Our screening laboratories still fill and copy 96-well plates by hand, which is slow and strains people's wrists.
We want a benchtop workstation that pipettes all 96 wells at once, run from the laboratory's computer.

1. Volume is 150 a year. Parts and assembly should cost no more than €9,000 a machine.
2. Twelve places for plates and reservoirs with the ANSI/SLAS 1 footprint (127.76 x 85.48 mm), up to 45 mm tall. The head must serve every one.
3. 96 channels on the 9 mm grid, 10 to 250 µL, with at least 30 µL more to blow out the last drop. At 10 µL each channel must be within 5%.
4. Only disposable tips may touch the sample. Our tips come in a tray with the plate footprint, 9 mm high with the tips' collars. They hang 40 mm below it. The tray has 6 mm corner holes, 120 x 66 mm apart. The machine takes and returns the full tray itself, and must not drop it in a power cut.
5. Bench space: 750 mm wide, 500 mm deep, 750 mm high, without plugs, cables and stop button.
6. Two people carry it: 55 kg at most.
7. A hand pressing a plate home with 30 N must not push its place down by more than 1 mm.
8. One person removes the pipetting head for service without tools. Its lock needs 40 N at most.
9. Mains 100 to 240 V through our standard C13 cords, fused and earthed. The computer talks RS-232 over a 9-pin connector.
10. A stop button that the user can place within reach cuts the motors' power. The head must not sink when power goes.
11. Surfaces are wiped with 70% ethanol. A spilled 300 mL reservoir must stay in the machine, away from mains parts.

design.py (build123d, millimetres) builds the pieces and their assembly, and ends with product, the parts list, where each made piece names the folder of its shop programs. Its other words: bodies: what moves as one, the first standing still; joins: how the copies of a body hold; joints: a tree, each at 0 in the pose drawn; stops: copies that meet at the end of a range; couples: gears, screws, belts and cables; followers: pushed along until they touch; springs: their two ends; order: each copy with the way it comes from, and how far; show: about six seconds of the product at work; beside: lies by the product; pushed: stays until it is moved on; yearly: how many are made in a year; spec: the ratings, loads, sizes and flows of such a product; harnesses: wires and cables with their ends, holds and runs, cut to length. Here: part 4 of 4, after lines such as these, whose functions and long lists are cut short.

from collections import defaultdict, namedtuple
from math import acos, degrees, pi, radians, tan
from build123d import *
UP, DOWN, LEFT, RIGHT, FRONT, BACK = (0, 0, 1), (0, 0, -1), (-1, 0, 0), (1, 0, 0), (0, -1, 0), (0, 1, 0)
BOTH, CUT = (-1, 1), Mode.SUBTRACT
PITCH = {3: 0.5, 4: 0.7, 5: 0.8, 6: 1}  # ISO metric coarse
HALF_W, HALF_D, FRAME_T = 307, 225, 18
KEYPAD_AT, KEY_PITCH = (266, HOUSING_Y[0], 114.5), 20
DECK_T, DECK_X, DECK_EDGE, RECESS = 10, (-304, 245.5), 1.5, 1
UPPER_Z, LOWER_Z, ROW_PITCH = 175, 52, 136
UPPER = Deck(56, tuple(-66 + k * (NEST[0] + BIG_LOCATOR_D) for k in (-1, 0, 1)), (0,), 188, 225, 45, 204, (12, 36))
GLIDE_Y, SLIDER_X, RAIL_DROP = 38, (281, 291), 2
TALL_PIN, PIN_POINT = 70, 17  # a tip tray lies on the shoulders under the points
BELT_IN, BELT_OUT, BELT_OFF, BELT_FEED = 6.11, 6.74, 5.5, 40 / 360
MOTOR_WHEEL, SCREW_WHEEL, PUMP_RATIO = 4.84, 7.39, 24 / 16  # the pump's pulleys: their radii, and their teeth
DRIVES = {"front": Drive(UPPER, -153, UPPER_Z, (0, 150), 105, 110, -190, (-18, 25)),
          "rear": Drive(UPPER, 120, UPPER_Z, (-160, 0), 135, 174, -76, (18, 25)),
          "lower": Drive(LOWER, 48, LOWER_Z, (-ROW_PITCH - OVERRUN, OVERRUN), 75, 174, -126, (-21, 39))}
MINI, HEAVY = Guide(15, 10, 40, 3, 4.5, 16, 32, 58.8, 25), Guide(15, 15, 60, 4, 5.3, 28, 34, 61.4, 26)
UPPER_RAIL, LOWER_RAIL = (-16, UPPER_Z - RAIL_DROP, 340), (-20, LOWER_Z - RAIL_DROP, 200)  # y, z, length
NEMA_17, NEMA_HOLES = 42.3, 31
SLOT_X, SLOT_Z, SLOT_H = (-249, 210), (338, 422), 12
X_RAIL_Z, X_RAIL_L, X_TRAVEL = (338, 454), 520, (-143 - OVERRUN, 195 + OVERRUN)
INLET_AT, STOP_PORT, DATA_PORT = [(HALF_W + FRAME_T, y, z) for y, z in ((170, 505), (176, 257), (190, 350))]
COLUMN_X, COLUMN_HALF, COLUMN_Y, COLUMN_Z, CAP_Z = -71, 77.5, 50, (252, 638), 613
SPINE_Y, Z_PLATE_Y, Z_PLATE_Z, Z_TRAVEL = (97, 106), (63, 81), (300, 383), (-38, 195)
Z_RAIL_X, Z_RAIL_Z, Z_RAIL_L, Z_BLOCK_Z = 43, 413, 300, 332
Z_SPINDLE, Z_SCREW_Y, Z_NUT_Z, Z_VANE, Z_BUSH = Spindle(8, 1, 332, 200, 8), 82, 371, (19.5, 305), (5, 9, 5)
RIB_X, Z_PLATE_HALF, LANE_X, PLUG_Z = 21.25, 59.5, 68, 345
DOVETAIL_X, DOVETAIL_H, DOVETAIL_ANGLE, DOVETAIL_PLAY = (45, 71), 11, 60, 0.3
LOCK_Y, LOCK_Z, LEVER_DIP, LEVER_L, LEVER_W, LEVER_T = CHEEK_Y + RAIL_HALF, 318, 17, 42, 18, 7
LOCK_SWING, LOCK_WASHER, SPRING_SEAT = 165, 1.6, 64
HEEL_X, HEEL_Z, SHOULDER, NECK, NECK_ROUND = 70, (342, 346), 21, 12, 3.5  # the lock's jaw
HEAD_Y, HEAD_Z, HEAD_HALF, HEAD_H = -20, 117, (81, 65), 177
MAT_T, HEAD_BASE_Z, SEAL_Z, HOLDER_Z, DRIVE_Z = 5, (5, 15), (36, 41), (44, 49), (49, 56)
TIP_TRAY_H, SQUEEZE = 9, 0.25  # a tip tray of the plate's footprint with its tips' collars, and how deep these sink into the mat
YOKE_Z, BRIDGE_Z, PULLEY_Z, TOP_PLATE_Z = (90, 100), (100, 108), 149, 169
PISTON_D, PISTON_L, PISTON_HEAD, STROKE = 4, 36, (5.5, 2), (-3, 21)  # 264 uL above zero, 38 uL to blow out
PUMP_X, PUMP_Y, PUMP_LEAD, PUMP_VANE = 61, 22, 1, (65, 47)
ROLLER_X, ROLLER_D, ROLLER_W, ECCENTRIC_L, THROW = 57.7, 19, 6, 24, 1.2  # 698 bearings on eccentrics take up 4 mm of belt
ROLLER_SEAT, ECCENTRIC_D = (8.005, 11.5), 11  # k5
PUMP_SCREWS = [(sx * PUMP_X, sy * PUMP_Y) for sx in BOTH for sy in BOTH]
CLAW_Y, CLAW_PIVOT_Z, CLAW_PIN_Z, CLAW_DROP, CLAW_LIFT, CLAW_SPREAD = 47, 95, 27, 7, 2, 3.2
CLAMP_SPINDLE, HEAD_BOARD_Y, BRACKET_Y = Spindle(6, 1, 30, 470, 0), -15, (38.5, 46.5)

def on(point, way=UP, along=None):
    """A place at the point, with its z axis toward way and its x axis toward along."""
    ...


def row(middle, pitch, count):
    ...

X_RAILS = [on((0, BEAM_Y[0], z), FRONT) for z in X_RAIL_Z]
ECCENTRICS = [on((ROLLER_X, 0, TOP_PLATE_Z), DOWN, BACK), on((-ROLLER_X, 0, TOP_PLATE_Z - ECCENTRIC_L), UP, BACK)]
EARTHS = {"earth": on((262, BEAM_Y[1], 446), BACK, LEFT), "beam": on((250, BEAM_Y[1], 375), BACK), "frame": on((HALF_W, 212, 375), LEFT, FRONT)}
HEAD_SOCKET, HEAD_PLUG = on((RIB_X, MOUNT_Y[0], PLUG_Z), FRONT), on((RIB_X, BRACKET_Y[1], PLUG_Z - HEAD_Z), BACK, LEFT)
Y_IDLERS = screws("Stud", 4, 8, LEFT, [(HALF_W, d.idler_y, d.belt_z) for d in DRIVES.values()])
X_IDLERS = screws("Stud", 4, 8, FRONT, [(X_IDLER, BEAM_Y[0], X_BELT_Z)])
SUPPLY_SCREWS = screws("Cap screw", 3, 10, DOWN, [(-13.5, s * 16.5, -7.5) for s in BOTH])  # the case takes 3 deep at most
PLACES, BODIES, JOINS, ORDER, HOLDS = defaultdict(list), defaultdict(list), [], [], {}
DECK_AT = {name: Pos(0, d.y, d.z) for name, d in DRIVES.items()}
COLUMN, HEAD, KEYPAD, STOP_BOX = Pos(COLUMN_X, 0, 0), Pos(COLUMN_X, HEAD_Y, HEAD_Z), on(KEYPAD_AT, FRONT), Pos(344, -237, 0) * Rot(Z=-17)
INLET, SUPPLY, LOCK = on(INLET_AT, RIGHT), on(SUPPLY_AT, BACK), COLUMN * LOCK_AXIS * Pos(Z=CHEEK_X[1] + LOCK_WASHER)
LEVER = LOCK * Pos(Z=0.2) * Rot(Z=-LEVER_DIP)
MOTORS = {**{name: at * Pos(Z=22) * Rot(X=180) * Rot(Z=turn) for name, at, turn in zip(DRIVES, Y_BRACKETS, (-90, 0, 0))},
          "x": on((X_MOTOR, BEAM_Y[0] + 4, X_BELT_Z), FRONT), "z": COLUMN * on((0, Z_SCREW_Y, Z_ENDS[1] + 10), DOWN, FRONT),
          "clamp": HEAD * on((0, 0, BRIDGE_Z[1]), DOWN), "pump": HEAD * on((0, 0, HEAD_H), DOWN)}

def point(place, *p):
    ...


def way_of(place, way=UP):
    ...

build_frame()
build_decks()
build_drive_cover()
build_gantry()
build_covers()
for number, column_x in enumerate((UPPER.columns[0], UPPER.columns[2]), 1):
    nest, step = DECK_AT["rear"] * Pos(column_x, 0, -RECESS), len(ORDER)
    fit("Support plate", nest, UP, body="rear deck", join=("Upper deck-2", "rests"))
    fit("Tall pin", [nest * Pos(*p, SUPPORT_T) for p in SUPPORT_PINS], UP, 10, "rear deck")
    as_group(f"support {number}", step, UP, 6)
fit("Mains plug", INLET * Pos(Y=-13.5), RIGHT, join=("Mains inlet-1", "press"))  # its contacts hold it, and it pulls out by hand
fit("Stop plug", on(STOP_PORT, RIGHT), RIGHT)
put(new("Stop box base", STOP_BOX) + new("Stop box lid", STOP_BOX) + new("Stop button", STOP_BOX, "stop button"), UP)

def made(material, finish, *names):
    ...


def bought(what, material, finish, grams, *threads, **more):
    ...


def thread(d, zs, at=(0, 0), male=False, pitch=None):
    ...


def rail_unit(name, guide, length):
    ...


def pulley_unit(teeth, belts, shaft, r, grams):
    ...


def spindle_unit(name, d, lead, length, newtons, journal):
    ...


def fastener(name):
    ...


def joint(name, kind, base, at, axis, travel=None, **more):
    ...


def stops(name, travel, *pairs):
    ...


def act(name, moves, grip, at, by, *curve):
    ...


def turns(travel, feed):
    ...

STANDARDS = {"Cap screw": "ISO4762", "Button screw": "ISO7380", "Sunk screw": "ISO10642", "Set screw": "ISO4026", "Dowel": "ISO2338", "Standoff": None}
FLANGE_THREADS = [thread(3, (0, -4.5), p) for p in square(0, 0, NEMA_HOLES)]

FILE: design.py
STEPPER, SWITCHED_INLET = "NEMA 17 stepper motor 42 x 34, D shaft 5 x 20, 0.27 N m, 1 A", "IEC C14 inlet with two-pole switch and fuse T2A, prewired, 250 V"
LONG_STEPPER, FLOATING = "NEMA 17 stepper motor 42 x 47, D shaft 5 x 24, 0.49 N m, 1 A", "D-sub 9 socket with float bushes, solder cups, 5 A"
MEMBRANE, STOP_STATION = "membrane keypad 20 x 42, two dome keys and a green LED, 5 V", "stop button station 40 x 100, 30 mm latching head, 2 NC, 24 V"
WHITE, ALUMINIUM, BLACK = "#eeeee8 paint", "aluminium 6061-T6", "black plastic"
Z_FEED, CLAMP_FEED, PUMP_FEED = Z_SPINDLE.lead / 360, CLAMP_SPINDLE.lead / 360, PUMP_LEAD / 360
RAISED = {"z motor": Z_TRAVEL[1] / Z_FEED}
OVER_TIPS = {"x motor": (UPPER.columns[0] - COLUMN_X) / BELT_FEED, "rear motor": (HEAD_Y - DRIVES["rear"].y) / BELT_FEED}
ON_TIPS = {"z motor": (UPPER_Z - RECESS + TALL_PIN - PIN_POINT + TIP_TRAY_H - HEAD_Z) / Z_FEED}
BELTS = {"front": "Deck belt-1", "rear": "Short deck belt-1", "lower": "Deck belt-2", "x": "X belt-1"}


# Wiring
def coils(axis):
    return [f"{axis.upper()}_{end}" for end in ("A1", "A2", "B1", "B2")]


def home(axis):
    return ["+5V", "GND", f"{axis.upper()}_HOME"]


BUS, HOST = ["HEAD_VMOT", "GND", "BUS_A", "BUS_B", "HEAD_24V", "HEAD_SEEN"], {2: "HOST_TX", 3: "HOST_RX", 5: "GND"}  # RS-232
KEYS, STOP_LOOPS = ["LAMP", "GND", "KEY_UP", "KEY_DOWN"], ["FUSED", "RUN", "STOP_A", "STOP_B"]
SOCKETS = {"Deck motors": sum(map(coils, DRIVES), []), "Deck sensors": sum(map(home, DRIVES), KEYS), "Ports": [*STOP_LOOPS, *HOST.values()],
           "X motor": coils("x"), "X home": home("x"), "Column": coils("z") + home("z") + BUS,
           "Head bus": BUS, "Head drives": coils("pump") + coils("clamp") + home("pump") + home("clamp")}
COLOURS = {"A1": "black", "A2": "green", "B1": "red", "B2": "blue", "+5V": "brown", "GND": "black", "VMOT": "red", "A": "yellow", "B": "violet",
           "FUSED": "orange", "RUN": "grey", "LAMP": "green", "UP": "yellow", "24V": "orange", "TX": "blue"}


def unit(copy, place, at, out, nets, by="lead", **more):
    """A harness's end on a bought unit, and the nets on its pins."""
    return {"on": copy, "by": by, "at": point(place, *at), "out": way_of(place, out), **more}, nets


def motor(name, copy):
    return {name + " motor": unit(copy, MOTORS[name], (0, -NEMA_17 / 2, -29), FRONT, coils(name), "JST PH 4", row=way_of(MOTORS[name], RIGHT), keyed="label")}


def sensor(name, k):
    return {name + " home": unit(f"Home sensor-{k}", PLACES["Home sensor"][k - 1], (21, 0, 2.5), RIGHT, home(name))}


def cups(copy, place, nets, plug=False):
    """The solder cups of a D-sub 9 by their numbers, which run the other way on a plug, so that like numbers meet."""
    pins = {str(k): point(place, 2.77 * ((3 if k < 6 else 7.5) - k) * (-1 if plug else 1), 1.42 if k < 6 else -1.42, -6) for k in nets}
    return {"cups": unit(copy, place, (0, 0, -6), DOWN, [nets.get(k) for k in range(1, 10)], "solder", pins=pins)}


def terminals(y, nets):
    return unit("Power supply-1", SUPPLY, (56, y, 17), RIGHT, nets, "fork", pins={net: point(SUPPLY, 56, v, 17) for net, v in zip(nets, row(y, 9.5, len(nets)))})[0]


def ring(name, k):
    return unit(f"Lock washer-{k}", EARTHS[name], (0, 0, 0.5), RIGHT, (), "ring M4", row=way_of(EARTHS[name]))[0]


def harness(name, after, ends, runs, **more):
    keys = [key for run in runs for key in (run["via"] if "via" in run else run) if key in HOLDS]
    return {"name": name, "after": after, "ends": ends, "holds": {key: HOLDS[key] for key in keys}, "runs": runs, **more}


def loom(name, step, board_copy, sockets, units, *runs, **plugs):
    """Wires from the pins of a board's sockets to those of the units, each in turn."""
    sources = [f"{ref}.{k + 1}" for ref, socket in sockets.items() for k in range(len(SOCKETS[socket]))]
    pins = [(net, f"{key}.{k + 1}") for key, (_, nets) in units.items() for k, net in enumerate(nets) if net]
    amps = {"A1": 1, "A2": 1, "B1": 1, "B2": 1, "VMOT": 1.2, "GND": 1.2 if "HEAD_VMOT" in dict(pins) else 0.03}
    wires = [[net, a, b, "AWG26 flex " + COLOURS.get(net.split("_")[-1], "white"), amps.get(net.split("_")[-1], 0.03)] for a, (net, b) in zip(sources, pins)]
    ends = {ref: {"board": board_copy, "ref": ref, **plugs} for ref in sockets} | {key: end for key, (end, _) in units.items()}
    return harness(name, step, ends, runs, wires=wires)


HOLDS |= {"beam": {**HOLDS["beam"], "after": "@gantry"},
          "branch": {"at": (220, 174, 461), "along": LEFT},
          "split": {"at": point(COLUMN, LANE_X, SPINE_Y[0] + 2, SLOT_Z[1]), "along": FRONT},
          "upper": {"at": point(HEAD, -15, 37, 195), "along": DOWN},
          "inner": {"at": point(HEAD, -15, 36, 160), "along": DOWN}}
MAINS = "0.75 mm2 "
HARNESSES = [
    loom("Frame", "@drive side", "Main board-1", {"J2": "Deck motors", "J3": "Deck sensors", "J4": "Ports"},
         motor("front", "Motor-1") | motor("rear", "Motor-2") | motor("lower", "Motor-3")
         | {"keys": unit("Keypad-1", KEYPAD, (0, 0, -6), DOWN, KEYS, "Dupont 4", row=UP)} | sensor("front", 1) | sensor("rear", 2) | sensor("lower", 3)
         | {"stop": unit("Stop socket-1", on(STOP_PORT, RIGHT), (0, 0, -FRAME_T - 1), DOWN, STOP_LOOPS, "solder", pitch=1.3)}
         | cups("Socket-1", on(DATA_PORT, RIGHT), HOST),
         ["J2", 120, "beam"], ["J3", 75, "beam"], ["J4", 55, "beam"], ["beam", 85, "cups"], ["beam", 90, "neck", 47, "tower", 62, "riser"],
         ["riser", 65, "rear motor"], ["riser", 125, (270, 200, 135), "lower motor"], ["riser", 150, (278, 200, 135), (268, 170, 105), "front motor"],
         ["tower", 80, "rear", 142, "middle", 142, "front", 95, "corner", 95, "low", 45, "lower home"],
         ["neck", 40, "stop"], ["tower", 60, "rear home"], ["front", 65, "front home"], ["corner", 100, "keys"], after="@gantry"),
    loom("X motor", "Main board-1", "Main board-1", {"J5": "X motor"}, motor("x", "Motor-4"), ["J5", 60, "x motor"]),
    loom("X home", "Main board-1", "Main board-1", {"J6": "X home"}, sensor("x", 4), ["J6", 135, (-20, 186, 448), "home 1", 142, "home 2", 85, "x home"]),
    loom("Column", "@column foot", "Main board-1", {"J7": "Column"},
         motor("z", "Z motor-1") | sensor("z", 5) | cups("Floating socket-1", COLUMN * HEAD_SOCKET, dict(enumerate(BUS, 1))),
         ["J7", 80, "x fixed"], {"via": ["x fixed", 259, "x moving"], "chain": True}, ["x moving", 70, "split", 19, "z fixed"],
         {"via": ["z fixed", 188, "z moving"], "chain": True}, ["z moving", 85, "cups"],
         ["split", 33, "lane", 82, "top", 115, "z motor"], ["top", 55, "across", 65, "z home"], fitted_in_place=True),
    loom("Head bus", "Head plug-1", "Head board-1", {"J1": "Head bus"}, cups("Head plug-1", HEAD * HEAD_PLUG, dict(enumerate(BUS, 1)), plug=True),
         ["J1", 48, "cups"], after="Head board-1"),
    loom("Head drives", "Head board-1", "Head board-1", {"J2": "Head drives"},
         motor("pump", "Pump motor-1") | motor("clamp", "Clamp motor-1") | sensor("pump", 6) | sensor("clamp", 7),
         ["J2", 48, "upper", 37, "inner", 60, "ceiling", 60, "pump home"], ["ceiling", 75, "clamp home"],
         ["upper", 27, "pump motor"], ["inner", 36, "clamp motor"], fitted_in_place=True),
    harness("Supply", "Main board-1", {"J1": {"board": "Main board-1", "ref": "J1"}, "out": terminals(5, ["-", "+"])}, [["out", 100, "J1"]],
            wires=[["+24V", "out.+", "J1.1", "AWG18 red", 3], ["GND", "out.-", "J1.2", "AWG18 black", 3]]),
    harness("Mains", "Mains inlet-1",
            {"inlet": unit("Mains inlet-1", INLET, (0, -13.6, -26), DOWN, (), "spade 4.8", row=BACK, pitch=7)[0], "in": terminals(-30, ["L", "N", "PE"]),
             "earth": ring("earth", 2)},
            [{"via": ["inlet", 92, (279, 176, 485), (279, 178, 468), "branch", 27, "mains 1", 107, "mains 2", 102, "mains 3", 75, "in"], "cover": "sleeve"},
             ["branch", 40, "earth"]],
            wires=[["L", "inlet.1", "in.L", MAINS + "brown", 1.3], ["N", "inlet.3", "in.N", MAINS + "blue", 1.3],
                   ["PE", "inlet.2", "earth.1", MAINS + "green-yellow"], ["PE", "earth.1", "in.PE", MAINS + "green-yellow"]]),
    harness("Earth strap", "Mains inlet-1", {"beam lug": ring("beam", 3), "frame lug": ring("frame", 1)}, [["beam lug", 65, "frame lug"]],
            wires=[["PE", "beam lug.1", "frame lug.1", MAINS + "green-yellow"]]),
    harness("Mains cord", "Mains plug-1",
            {"plug": unit("Mains inlet-1", PLACES["Mains plug"][0], (0, 0, 56), UP, (), "C13", drawn="Mains plug-1")[0],
             "wall": {"by": "open", "at": (60, 300, 3.5), "out": RIGHT}},
            [["plug", 670, (385, 200, 445), (355, 245, 370), (254, 250, 200), (147, 262, 47), "wall"]],
            cables=[{"kind": "3x0.75 black mains cord", "d": 6.5, "from": "plug", "to": "wall", "amps": 1.3}]),

    harness("Stop cable", "Stop button-1",
            {"plug": unit("Stop socket-1", on(STOP_PORT, RIGHT), (0, 0, 40), UP, (), "M8 4", drawn="Stop plug-1")[0],
             "box": unit("Stop box base-1", STOP_BOX, (0, 62, 7), BACK, ())[0]},
            [["plug", 1100, (385, 190, 215), (400, 300, 20), (450, 370, 2), (508, 340, 2), (536, 185, 2), (566, 45, 2), (535, -10, 2), (415, -80, 2), "box"]],
            cables=[{"kind": "4x0.14 grey cable", "d": 4, "from": "plug", "to": "box",
                     "cores": [[net, str(k), str(k), colour, 0.02] for k, net, colour in zip((1, 2, 3, 4), STOP_LOOPS, ("brown", "white", "blue", "black"))]}])]

product = {
    "name": "Benchtop 96-channel pipetting workstation, 250 uL",
    "yearly": 150,
    "pieces": {
        **made(ALUMINIUM, WHITE, "Left frame", "Right frame", "Mount plate", "Left cheek", "Right cheek", "Top plate", "Middle cover"),
        **made(ALUMINIUM, "#1b1b1d anodised aluminium", "Base", "Upper deck", "Lower deck", "Upper arm", "Lower arm"),
        **made(ALUMINIUM, "#45474b anodised aluminium", "Upper track", "Lower track", "Support plate"),
        **made(ALUMINIUM, "anodised aluminium", "Sill", "Motor bracket", "Front slider", "Rear slider", "Lower slider", "Beam", "X carriage",
               "Spine", "Column foot", "Column head", "Z carriage", "Channel", "Lock channel", "Lock jaw", "Head base", "Seal plate",
               "Piston holder", "Drive plate", "Side wall", "Bridge", "Yoke", "Claw", "Plug bracket", "Tension block", "Tower cleat"),
        **made("aluminium 5052-H32", WHITE, "Drive cover", "Drive back", "Bottom cover", "Top cover", "Rear cover", "Tower cover",
               "Inlet cover", "Left column cover", "Right column cover", "Column strip", "Column cap", "Head back", "Head shell"),
        **made("aluminium 5052-H32", "aluminium", "Cover frame"),
        **made("stainless steel 303", "stainless steel", "Foot", "Big locator", "Tall pin", "Lock lever",
               "Sleeve", "Spacer", "Head rail", "Keyed rail", "Eccentric"),
        **made("stainless steel 304", "stainless steel", "Locator", "Piston", "Hood", "Chain trough", "Jaw spring"),
        **made("stainless steel 304", "polished stainless steel", "Mirror plate"),
        **made("acetal (POM)", "#1d3f9e plastic", "Glide"),
        **made("acetal (POM)", BLACK, "Deck rest"),
        **made("silicone", "grey rubber", "Sealing mat", "Piston pad"),
        **made("FR4", "green", "Main board", "Head board"),
        **{name: fastener(name) for name in PLACES if name.rsplit(" ", 1)[0] in STANDARDS},
        **rail_unit("Upper rail", MINI, UPPER_RAIL[2]), **rail_unit("Lower rail", MINI, LOWER_RAIL[2]),
        **rail_unit("X rail", HEAVY, X_RAIL_L), **rail_unit("Z rail", MINI, Z_RAIL_L),
        **spindle_unit("Z", *Z_SPINDLE), **spindle_unit("Clamp", *CLAMP_SPINDLE),
        "Motor": bought(STEPPER, "laminated steel", "black paint", 220, *FLANGE_THREADS),
        "Motor shaft": bought(STEPPER, "stainless steel 303", "ground steel", 7),
        "Pump motor": bought(LONG_STEPPER, "laminated steel", "black paint", 350, *FLANGE_THREADS),
        "Pump motor shaft": bought(LONG_STEPPER, "stainless steel 303", "ground steel", 7),
        "Pulley": pulley_unit(20, "6 mm belt", 5, BELT_IN, 6),
        "Screw pulley": pulley_unit(24, "6 mm belt", 6, SCREW_WHEEL, 9),
        "Wide pulley": pulley_unit(16, "two 6 mm belts", 5, MOTOR_WHEEL, 6),
        "Idler": bought("idler pulley GT2, 20 teeth, on ball bearings, bore 5", "aluminium", "aluminium", 5),
        "Shoulder screw": bought("shoulder screw 5 x 10, M4, 12.9", "alloy steel 12.9", "blackened steel", 4, thread(4, (0, -8), male=True)),
        **{name: bought(f"timing belt round-tooth 2 mm, 6 wide, endless, {length} long", "rubber", "black rubber", length / 135, flexible=True)
           for name, length in (("Deck belt", 640), ("Short deck belt", 540), ("X belt", 1140), ("Pump belt", 236))},
        "Belt clamp": bought("stepped, toothed clamp plate for GT2 belt", "aluminium", "aluminium", 3, *[thread(3, (0, -4), (s * 5, -7)) for s in BOTH]),
        "Pump screw": bought("lead screw Tr6 x 1, ends machined, with anti-backlash nut", "stainless steel 303", "steel", 36,
                             thread(6, (20, 100), male=True, pitch=PUMP_LEAD)),
        "Pump nut": bought("lead screw Tr6 x 1, ends machined, with anti-backlash nut", "bronze", "bronze", 12, thread(6, (-12, 4), pitch=PUMP_LEAD)),
        "Bearing outer ring": {"bought": "BEARING 695"},
        "Bearing inner ring": {"bought": "BEARING 695"},
        "Roller outer ring": {"bought": "BEARING 698"},
        "Roller inner ring": {"bought": "BEARING 698"},
        "Disc spring": bought("disc spring DIN 2093 C, 12.5 x 6.2 x 0.35, 151 N", "spring steel 51CrV4", "phosphated, dark grey", 0.25, flexible=True),
        "Spindle bush": bought("sintered bronze bush 5 x 9 x 5", "sintered bronze", "bronze", 1.5),
        "Yoke bush": bought("sintered bronze bush 6 x 10 x 10", "sintered bronze", "bronze", 3),
        "Thrust washer": {"bought": "ISO7089 M6"},
        "Bonding washer": bought("serrated lock washer DIN 6798 A 3.2", "stainless steel 304", "stainless steel", 0.05),
        "Lock washer": bought("serrated lock washer DIN 6798 A 4.3, under the earth lug", "stainless steel 304", "stainless steel", 0.1),
        "Lock nut": {"bought": "ISO10511 M3"},
        "Clinch nut": {"bought": "CLINCH M3"},
        "Grommet": bought("rubber grommet for a 20 mm hole, 20 x 15, 1.5 mm panel", "rubber", "black rubber", 1.9, flexible=True),
        "Bumper": {"bought": "FOOT 6x2"},
        "Piston seal": {"bought": "ORING 3.8x1", "material": "rubber FKM"},
        "Foot pad": {"bought": "FOOT 20x2"},
        "Home sensor": bought("slotted optical sensor 5 V, 5 mm gap, with leads", "PBT", "light grey plastic", 4),
        "Tie mount": bought("self-adhesive cable tie mount 10 x 10", "PA6", "white plastic", 0.2),
        "X chain": bought("drag chain 7 x 10 inside, R 18", "PA6", BLACK, 25),
        "X chain end": bought("end bracket with strain relief, for links 7 x 10", "PA6", BLACK, 3),
        "Z chain": bought("drag chain 7 x 7 inside, R 15", "PA6", BLACK, 15),
        "Z chain end": bought("end bracket with strain relief, for links 7 x 7", "PA6", BLACK, 3),
        "Power supply": bought("enclosed power supply 24 V 108 W, 4.5 A, 129 x 97 x 30", "aluminium", "aluminium", 340,
                               *[thread(3, (0, 3), tuple(p.position)[:2]) for p in SUPPLY_SCREWS.places]),
        "Mains inlet": bought(SWITCHED_INLET, "PA6", BLACK, 28),
        "Mains rocker": bought(SWITCHED_INLET, "PC", BLACK, 2),
        "Mains plug": bought("mains cord's C13 connector, 10 A 250 V", "PVC", BLACK, 30),
        "Stop socket": bought("circular connector M8 A, 4 pins, screw-in socket, 30 V, 3 A", "brass", "nickel", 6,
                              thread(10, (-12, 0), male=True, pitch=0.75), thread(8, (-4, 3), pitch=1)),
        "Stop plug": bought("moulded cable plug M8, 4 pins, 30 V, 3 A", "PA6", BLACK, 6, thread(8, (-3.5, 3), male=True, pitch=1)),
        "Socket": bought("D-sub 9 socket, solder cups, 5 A", "steel", "nickel", 6),
        "Jack post": bought("D-sub screw lock, 4-40 UNC inside, M3 x 6 stud", "brass", "nickel", 1, thread(3, (0, -6), male=True)),
        "Floating socket": bought(FLOATING, "steel", "nickel", 6),
        "Float bush": bought(FLOATING, "steel", "nickel", 0.05),
        "Head plug": bought("D-sub 9 plug, solder cups, 5 A", "steel", "nickel", 6),
        "Keypad": bought(MEMBRANE, "PET", "#c3c9d4 plastic", 2),
        "Key": bought(MEMBRANE, "PET", "#d8dce4 plastic", 0.2),
        "Ready lamp": bought(MEMBRANE, "PET", "#9be04a plastic", 0.01),
        "Stop box base": bought(STOP_STATION, "PC", "dark grey plastic", 50),
        "Stop box lid": bought(STOP_STATION, "PC", "#f5b400 plastic", 50),
        "Stop button": bought(STOP_STATION, "PC", BLACK, 12)},
    "bodies": dict(BODIES),
    "joins": JOINS,
    "joints": [  # the upper decks share a rail: each has its whole range only while the other is parked
        *[j for (name, d), idler in zip(DRIVES.items(), Y_IDLERS.places) for j in (
            joint(name + " motor", "hinge", "frame", point(MOTORS[name]), LEFT, turns(d.travel, BELT_FEED), after=RAISED),
            joint(name + " idler", "hinge", "frame", point(idler, 0, 0, BELT_OFF), LEFT),
            joint(name + " deck", "slide", "frame", (HALF_W - 8, d.y, d.z - RAIL_DROP), BACK, d.travel, after=RAISED))],
        joint("x motor", "hinge", "frame", point(MOTORS["x"]), BACK, turns(X_TRAVEL, BELT_FEED)),
        joint("x idler", "hinge", "frame", point(X_IDLERS.places[0], 0, 0, BELT_OFF), BACK),
        joint("column", "slide", "frame", point(COLUMN * X_RAILS[0], 0, 0, 12), RIGHT, X_TRAVEL),
        joint("z motor", "hinge", "column", point(MOTORS["z"]), DOWN, turns(Z_TRAVEL, Z_FEED)),
        joint("mount", "slide", "column", point(COLUMN, 0, SPINE_Y[0] - 8, Z_BLOCK_Z), UP, Z_TRAVEL),
        joint("lock", "screw", "mount", point(LOCK), RIGHT, (0, LOCK_SWING), pitch=PITCH[6], holds_by=["Thrust washer-1", "Lock jaw-1"]),
        joint("jaw", "hinge", "mount", point(COLUMN, HEEL_X, LOCK_Y, HEEL_Z[1]), FRONT, (0, 1)),
        joint("head", "slide", "mount", point(HEAD, 0, 0, HEAD_H + 5), FRONT, (0, 120), comes_out=True, after={**RAISED, "lock": LOCK_SWING},
              holds_by=["Lock jaw-1", "Keyed rail-1"]),
        joint("pump motor", "hinge", "head", point(MOTORS["pump"]), DOWN, turns(STROKE, PUMP_FEED / PUMP_RATIO)),
        *[joint(f"screw {k}", "hinge", "head", point(HEAD, *p, TOP_PLATE_Z), DOWN) for k, p in enumerate(PUMP_SCREWS, 1)],
        *[joint(f"roller {k}", "hinge", "head", point(HEAD * p, 0, 0, ROLLER_SEAT[1] - ROLLER_W / 2), UP) for k, p in enumerate(ECCENTRICS, 1)],
        joint("pistons", "slide", "head", point(HEAD, 0, 0, SEAL_Z[1]), UP, STROKE),
        joint("clamp motor", "hinge", "head", point(MOTORS["clamp"]), DOWN, turns((-CLAW_DROP, 0), CLAMP_FEED)),
        joint("yoke", "slide", "head", point(HEAD, 0, 0, CLAW_PIVOT_Z), UP, (-CLAW_DROP, 0)),
        joint("rear claw", "hinge", "yoke", point(HEAD, 0, CLAW_Y, CLAW_PIVOT_Z), RIGHT, (0, 2.7)),
        joint("front claw", "hinge", "yoke", point(HEAD, 0, -CLAW_Y, CLAW_PIVOT_Z), LEFT, (0, 2.7)),
        joint("rocker", "hinge", "frame", point(INLET, 0, 14, 2), DOWN, (0, 18), holds_by=["Mains inlet-1", "Mains rocker-1"]),
        joint("up key", "slide", "frame", point(KEYPAD, 0, KEY_PITCH / 2, 0), BACK, (0, 0.3)),
        joint("down key", "slide", "frame", point(KEYPAD, 0, -KEY_PITCH / 2, 0), BACK, (0, 0.3)),
        joint("stop button", "slide", "frame", point(STOP_BOX, 0, 0, 30), DOWN, (0, 5), holds_by=["Stop box lid-1", "Stop button-1"])],
    "stops": [
        *[s for k, (name, d) in enumerate(DRIVES.items())
          for s in stops(name + " deck", d.travel, *[[f"Bumper-{2 * k + 3 - n}", f"Dowel 5x20-{2 * k + n}"] for n in (1, 2)])],
        *stops("column", X_TRAVEL, ["Bumper-7", "Dowel 5x20-7"], ["Bumper-8", "Dowel 5x20-8"]),
        *stops("mount", Z_TRAVEL, ["Z carriage-1", "Column foot-1"], ["Z carriage-1", "Column head-1"]),
        *stops("lock", (0, LOCK_SWING), ["Thrust washer-1", "Lock jaw-1"], ["Lock lever-1", "Dowel 5x20-9"]),
        *stops("head", [0], ["Head rail-1", "Mount plate-1"]),
        *stops("pistons", STROKE, ["Piston holder-1", "Seal plate-1"], ["Drive plate-1", "Dowel 6x32-1"]),
        *stops("yoke", (0, -CLAW_DROP), ["Yoke-1", "Bridge-1"], ["Dowel 4x20-3", "Side wall-1"])],
    "couples": [
        *[c for k, (name, belt) in enumerate(BELTS.items(), 1) for c in (
            {"follows": name + " idler", "drive": name + " motor", "between": [f"Idler-{k}", f"Pulley-{k}"], "belt": belt},
            {"follows": "column" if name == "x" else name + " deck", "drive": name + " idler", "ratio": BELT_FEED,
             "between": [f"Belt clamp-{k}", f"Idler-{k}"], "belt": belt})],  # the motor's pulley pulls the clamp; the idler only turns along
        {"follows": "mount", "drive": "z motor", "ratio": Z_FEED, "between": ["Z nut-1", "Z spindle-1"]},
        *[{"follows": f"screw {k}", "drive": "pump motor", "between": [f"Screw pulley-{k}", "Wide pulley-1"], "belt": f"Pump belt-{1 + (x < 0)}"}
          for k, (x, _) in enumerate(PUMP_SCREWS, 1)],
        *[{"follows": f"roller {k}", "drive": "pump motor", "between": [f"Roller outer ring-{k}", "Wide pulley-1"], "belt": f"Pump belt-{k}", "crossed": True}
          for k in (1, 2)],
        *[{"follows": "pistons", "drive": f"screw {k}", "ratio": PUMP_FEED, "between": [f"Pump nut-{k}", f"Pump screw-{k}"]} for k in range(1, 5)],
        {"follows": "yoke", "drive": "clamp motor", "ratio": CLAMP_FEED, "between": ["Clamp nut-1", "Clamp spindle-1"]}],
    "followers": [{"joint": "jaw", "between": ["Lock jaw-1", "Thrust washer-1"], "toward": 1},
                  {"joint": "rear claw", "between": ["Dowel 4x20-3", "Side wall-1"], "pushed": True},
                  {"joint": "front claw", "between": ["Dowel 4x20-4", "Side wall-1"], "pushed": True}],
    "springs": [{"copy": "Jaw spring-1", "from": ["mount", point(COLUMN, SPRING_SEAT, LOCK_Y, LOCK_Z)],
                 "to": ["jaw", point(COLUMN, DOVETAIL_X[1], LOCK_Y, LOCK_Z)]}],
    "beside": ["Stop box base-1", "Stop box lid-1", "Stop button-1"],
    "harnesses": HARNESSES,
    "spec": {
        "size": [None, None, 637], "grams": 50000, "volts": 230, "watts": 108,
        "mates": [["Upper deck-1", "SBS nest"], ["Lower deck-1", "SBS nest"], ["Head base-1", "pitch 9"]],
        "wetted": ["Sealing mat-1", "Sleeve-1"], "meets": ["water", "ethanol"], "range_c": [15, 37],  # only vapour, splashes and wiping wet them
        "loads": [{"on": "Upper deck-1", "newtons": 30, "way": DOWN, "at": point(DECK_AT["front"], UPPER.columns[1], 40, -RECESS)}],
        "work": [{"drive": "pump motor", "by": "motor", "out": "pistons", "travel": STROKE[1] - STROKE[0], "newtons": 230, "rated": 490},
                 {"drive": "clamp motor", "by": "motor", "out": "yoke", "travel": CLAW_DROP, "newtons": 430, "rated": 360},
                 {"drive": "z motor", "by": "motor", "out": "mount", "travel": Z_TRAVEL[1] - Z_TRAVEL[0], "newtons": 80, "rated": 360},
                 {"drive": "x motor", "by": "motor", "out": "column", "travel": X_TRAVEL[1] - X_TRAVEL[0], "newtons": 18, "rated": 270}],
        "acts": [
            act("switch on", "rocker", "Mains rocker-1", point(PLACES["Mains rocker"][0], -7, 0, 2.9), ["bought switch"], (0, 1), (8, 5), (12, -1), (18, 2)),
            act("key press", "up key", "Key-1", point(PLACES["Key"][0], 0, 0, 1.4), ["bought dome switch"], (0, 0.5), (0.15, 3), (0.25, 1.8), (0.3, 3)),
            act("open the head's lock", "lock", "Lock lever-1", point(LEVER, LEVER_L, 0, LEVER_T),
                [["Thrust washer-1", "Lock jaw-1"]], (0, 0), (1, 800), (15, 350), (30, 25), (LOCK_SWING, 10)),
            act("draw the head out", "head", "Head shell-1", point(HEAD, 0, -HEAD_HALF[1], HEAD_H / 2),
                [["Head rail-1", "Channel-1"], "bought connector"], (0, 20), (1, 40), (6, 35), (8, 20), (120, 20)),
            {"act": "plate in nest", "mate": "SBS plate", "from": 0, "to": 4.5, "at": point(DECK_AT["front"], UPPER.columns[2], 0, -RECESS),
             "hold": "Upper deck-1", "by": ["its weight"], "curve": [(0, 1.2), (2, 1.5), (4.5, 1)], "source": "worked"},
            act("stop", "stop button", "Stop button-1", point(STOP_BOX, 0, 0, 50.5), ["bought latch"], (0, 5), (3, 25), (4, 10), (5, 20))
            | {"hold": "Stop box base-1"}]},
    "order": ORDER,
    "show": [{"light": True, "seconds": 0.2},
             {"move": {**RAISED, "clamp motor": -CLAW_DROP / CLAMP_FEED}, "seconds": 0.8},
             {"move": OVER_TIPS, "seconds": 0.6},
             {"move": ON_TIPS, "seconds": 0.3},
             {"move": {"clamp motor": 0}, "seconds": 0.3},
             {"move": RAISED, "seconds": 0.4},
             {"move": {"x motor": (UPPER.columns[2] - COLUMN_X) / BELT_FEED, "front motor": (HEAD_Y - DRIVES["front"].y) / BELT_FEED,
                       "rear motor": 0, "lower motor": -ROW_PITCH / BELT_FEED}, "seconds": 1},
             {"move": {"z motor": 125 / Z_FEED}, "seconds": 0.5},
             {"move": {"pump motor": 250 / (pi * PISTON_D ** 2 / 4) / PUMP_FEED * PUMP_RATIO}, "seconds": 0.4},
             {"move": RAISED, "seconds": 0.5},
             {"move": {"x motor": X_TRAVEL[0] / BELT_FEED}, "seconds": 0.9},
             {"move": {"z motor": 125 / Z_FEED}, "seconds": 0.5},
             {"move": {"pump motor": STROKE[0] / PUMP_FEED * PUMP_RATIO}, "seconds": 0.4}],
}
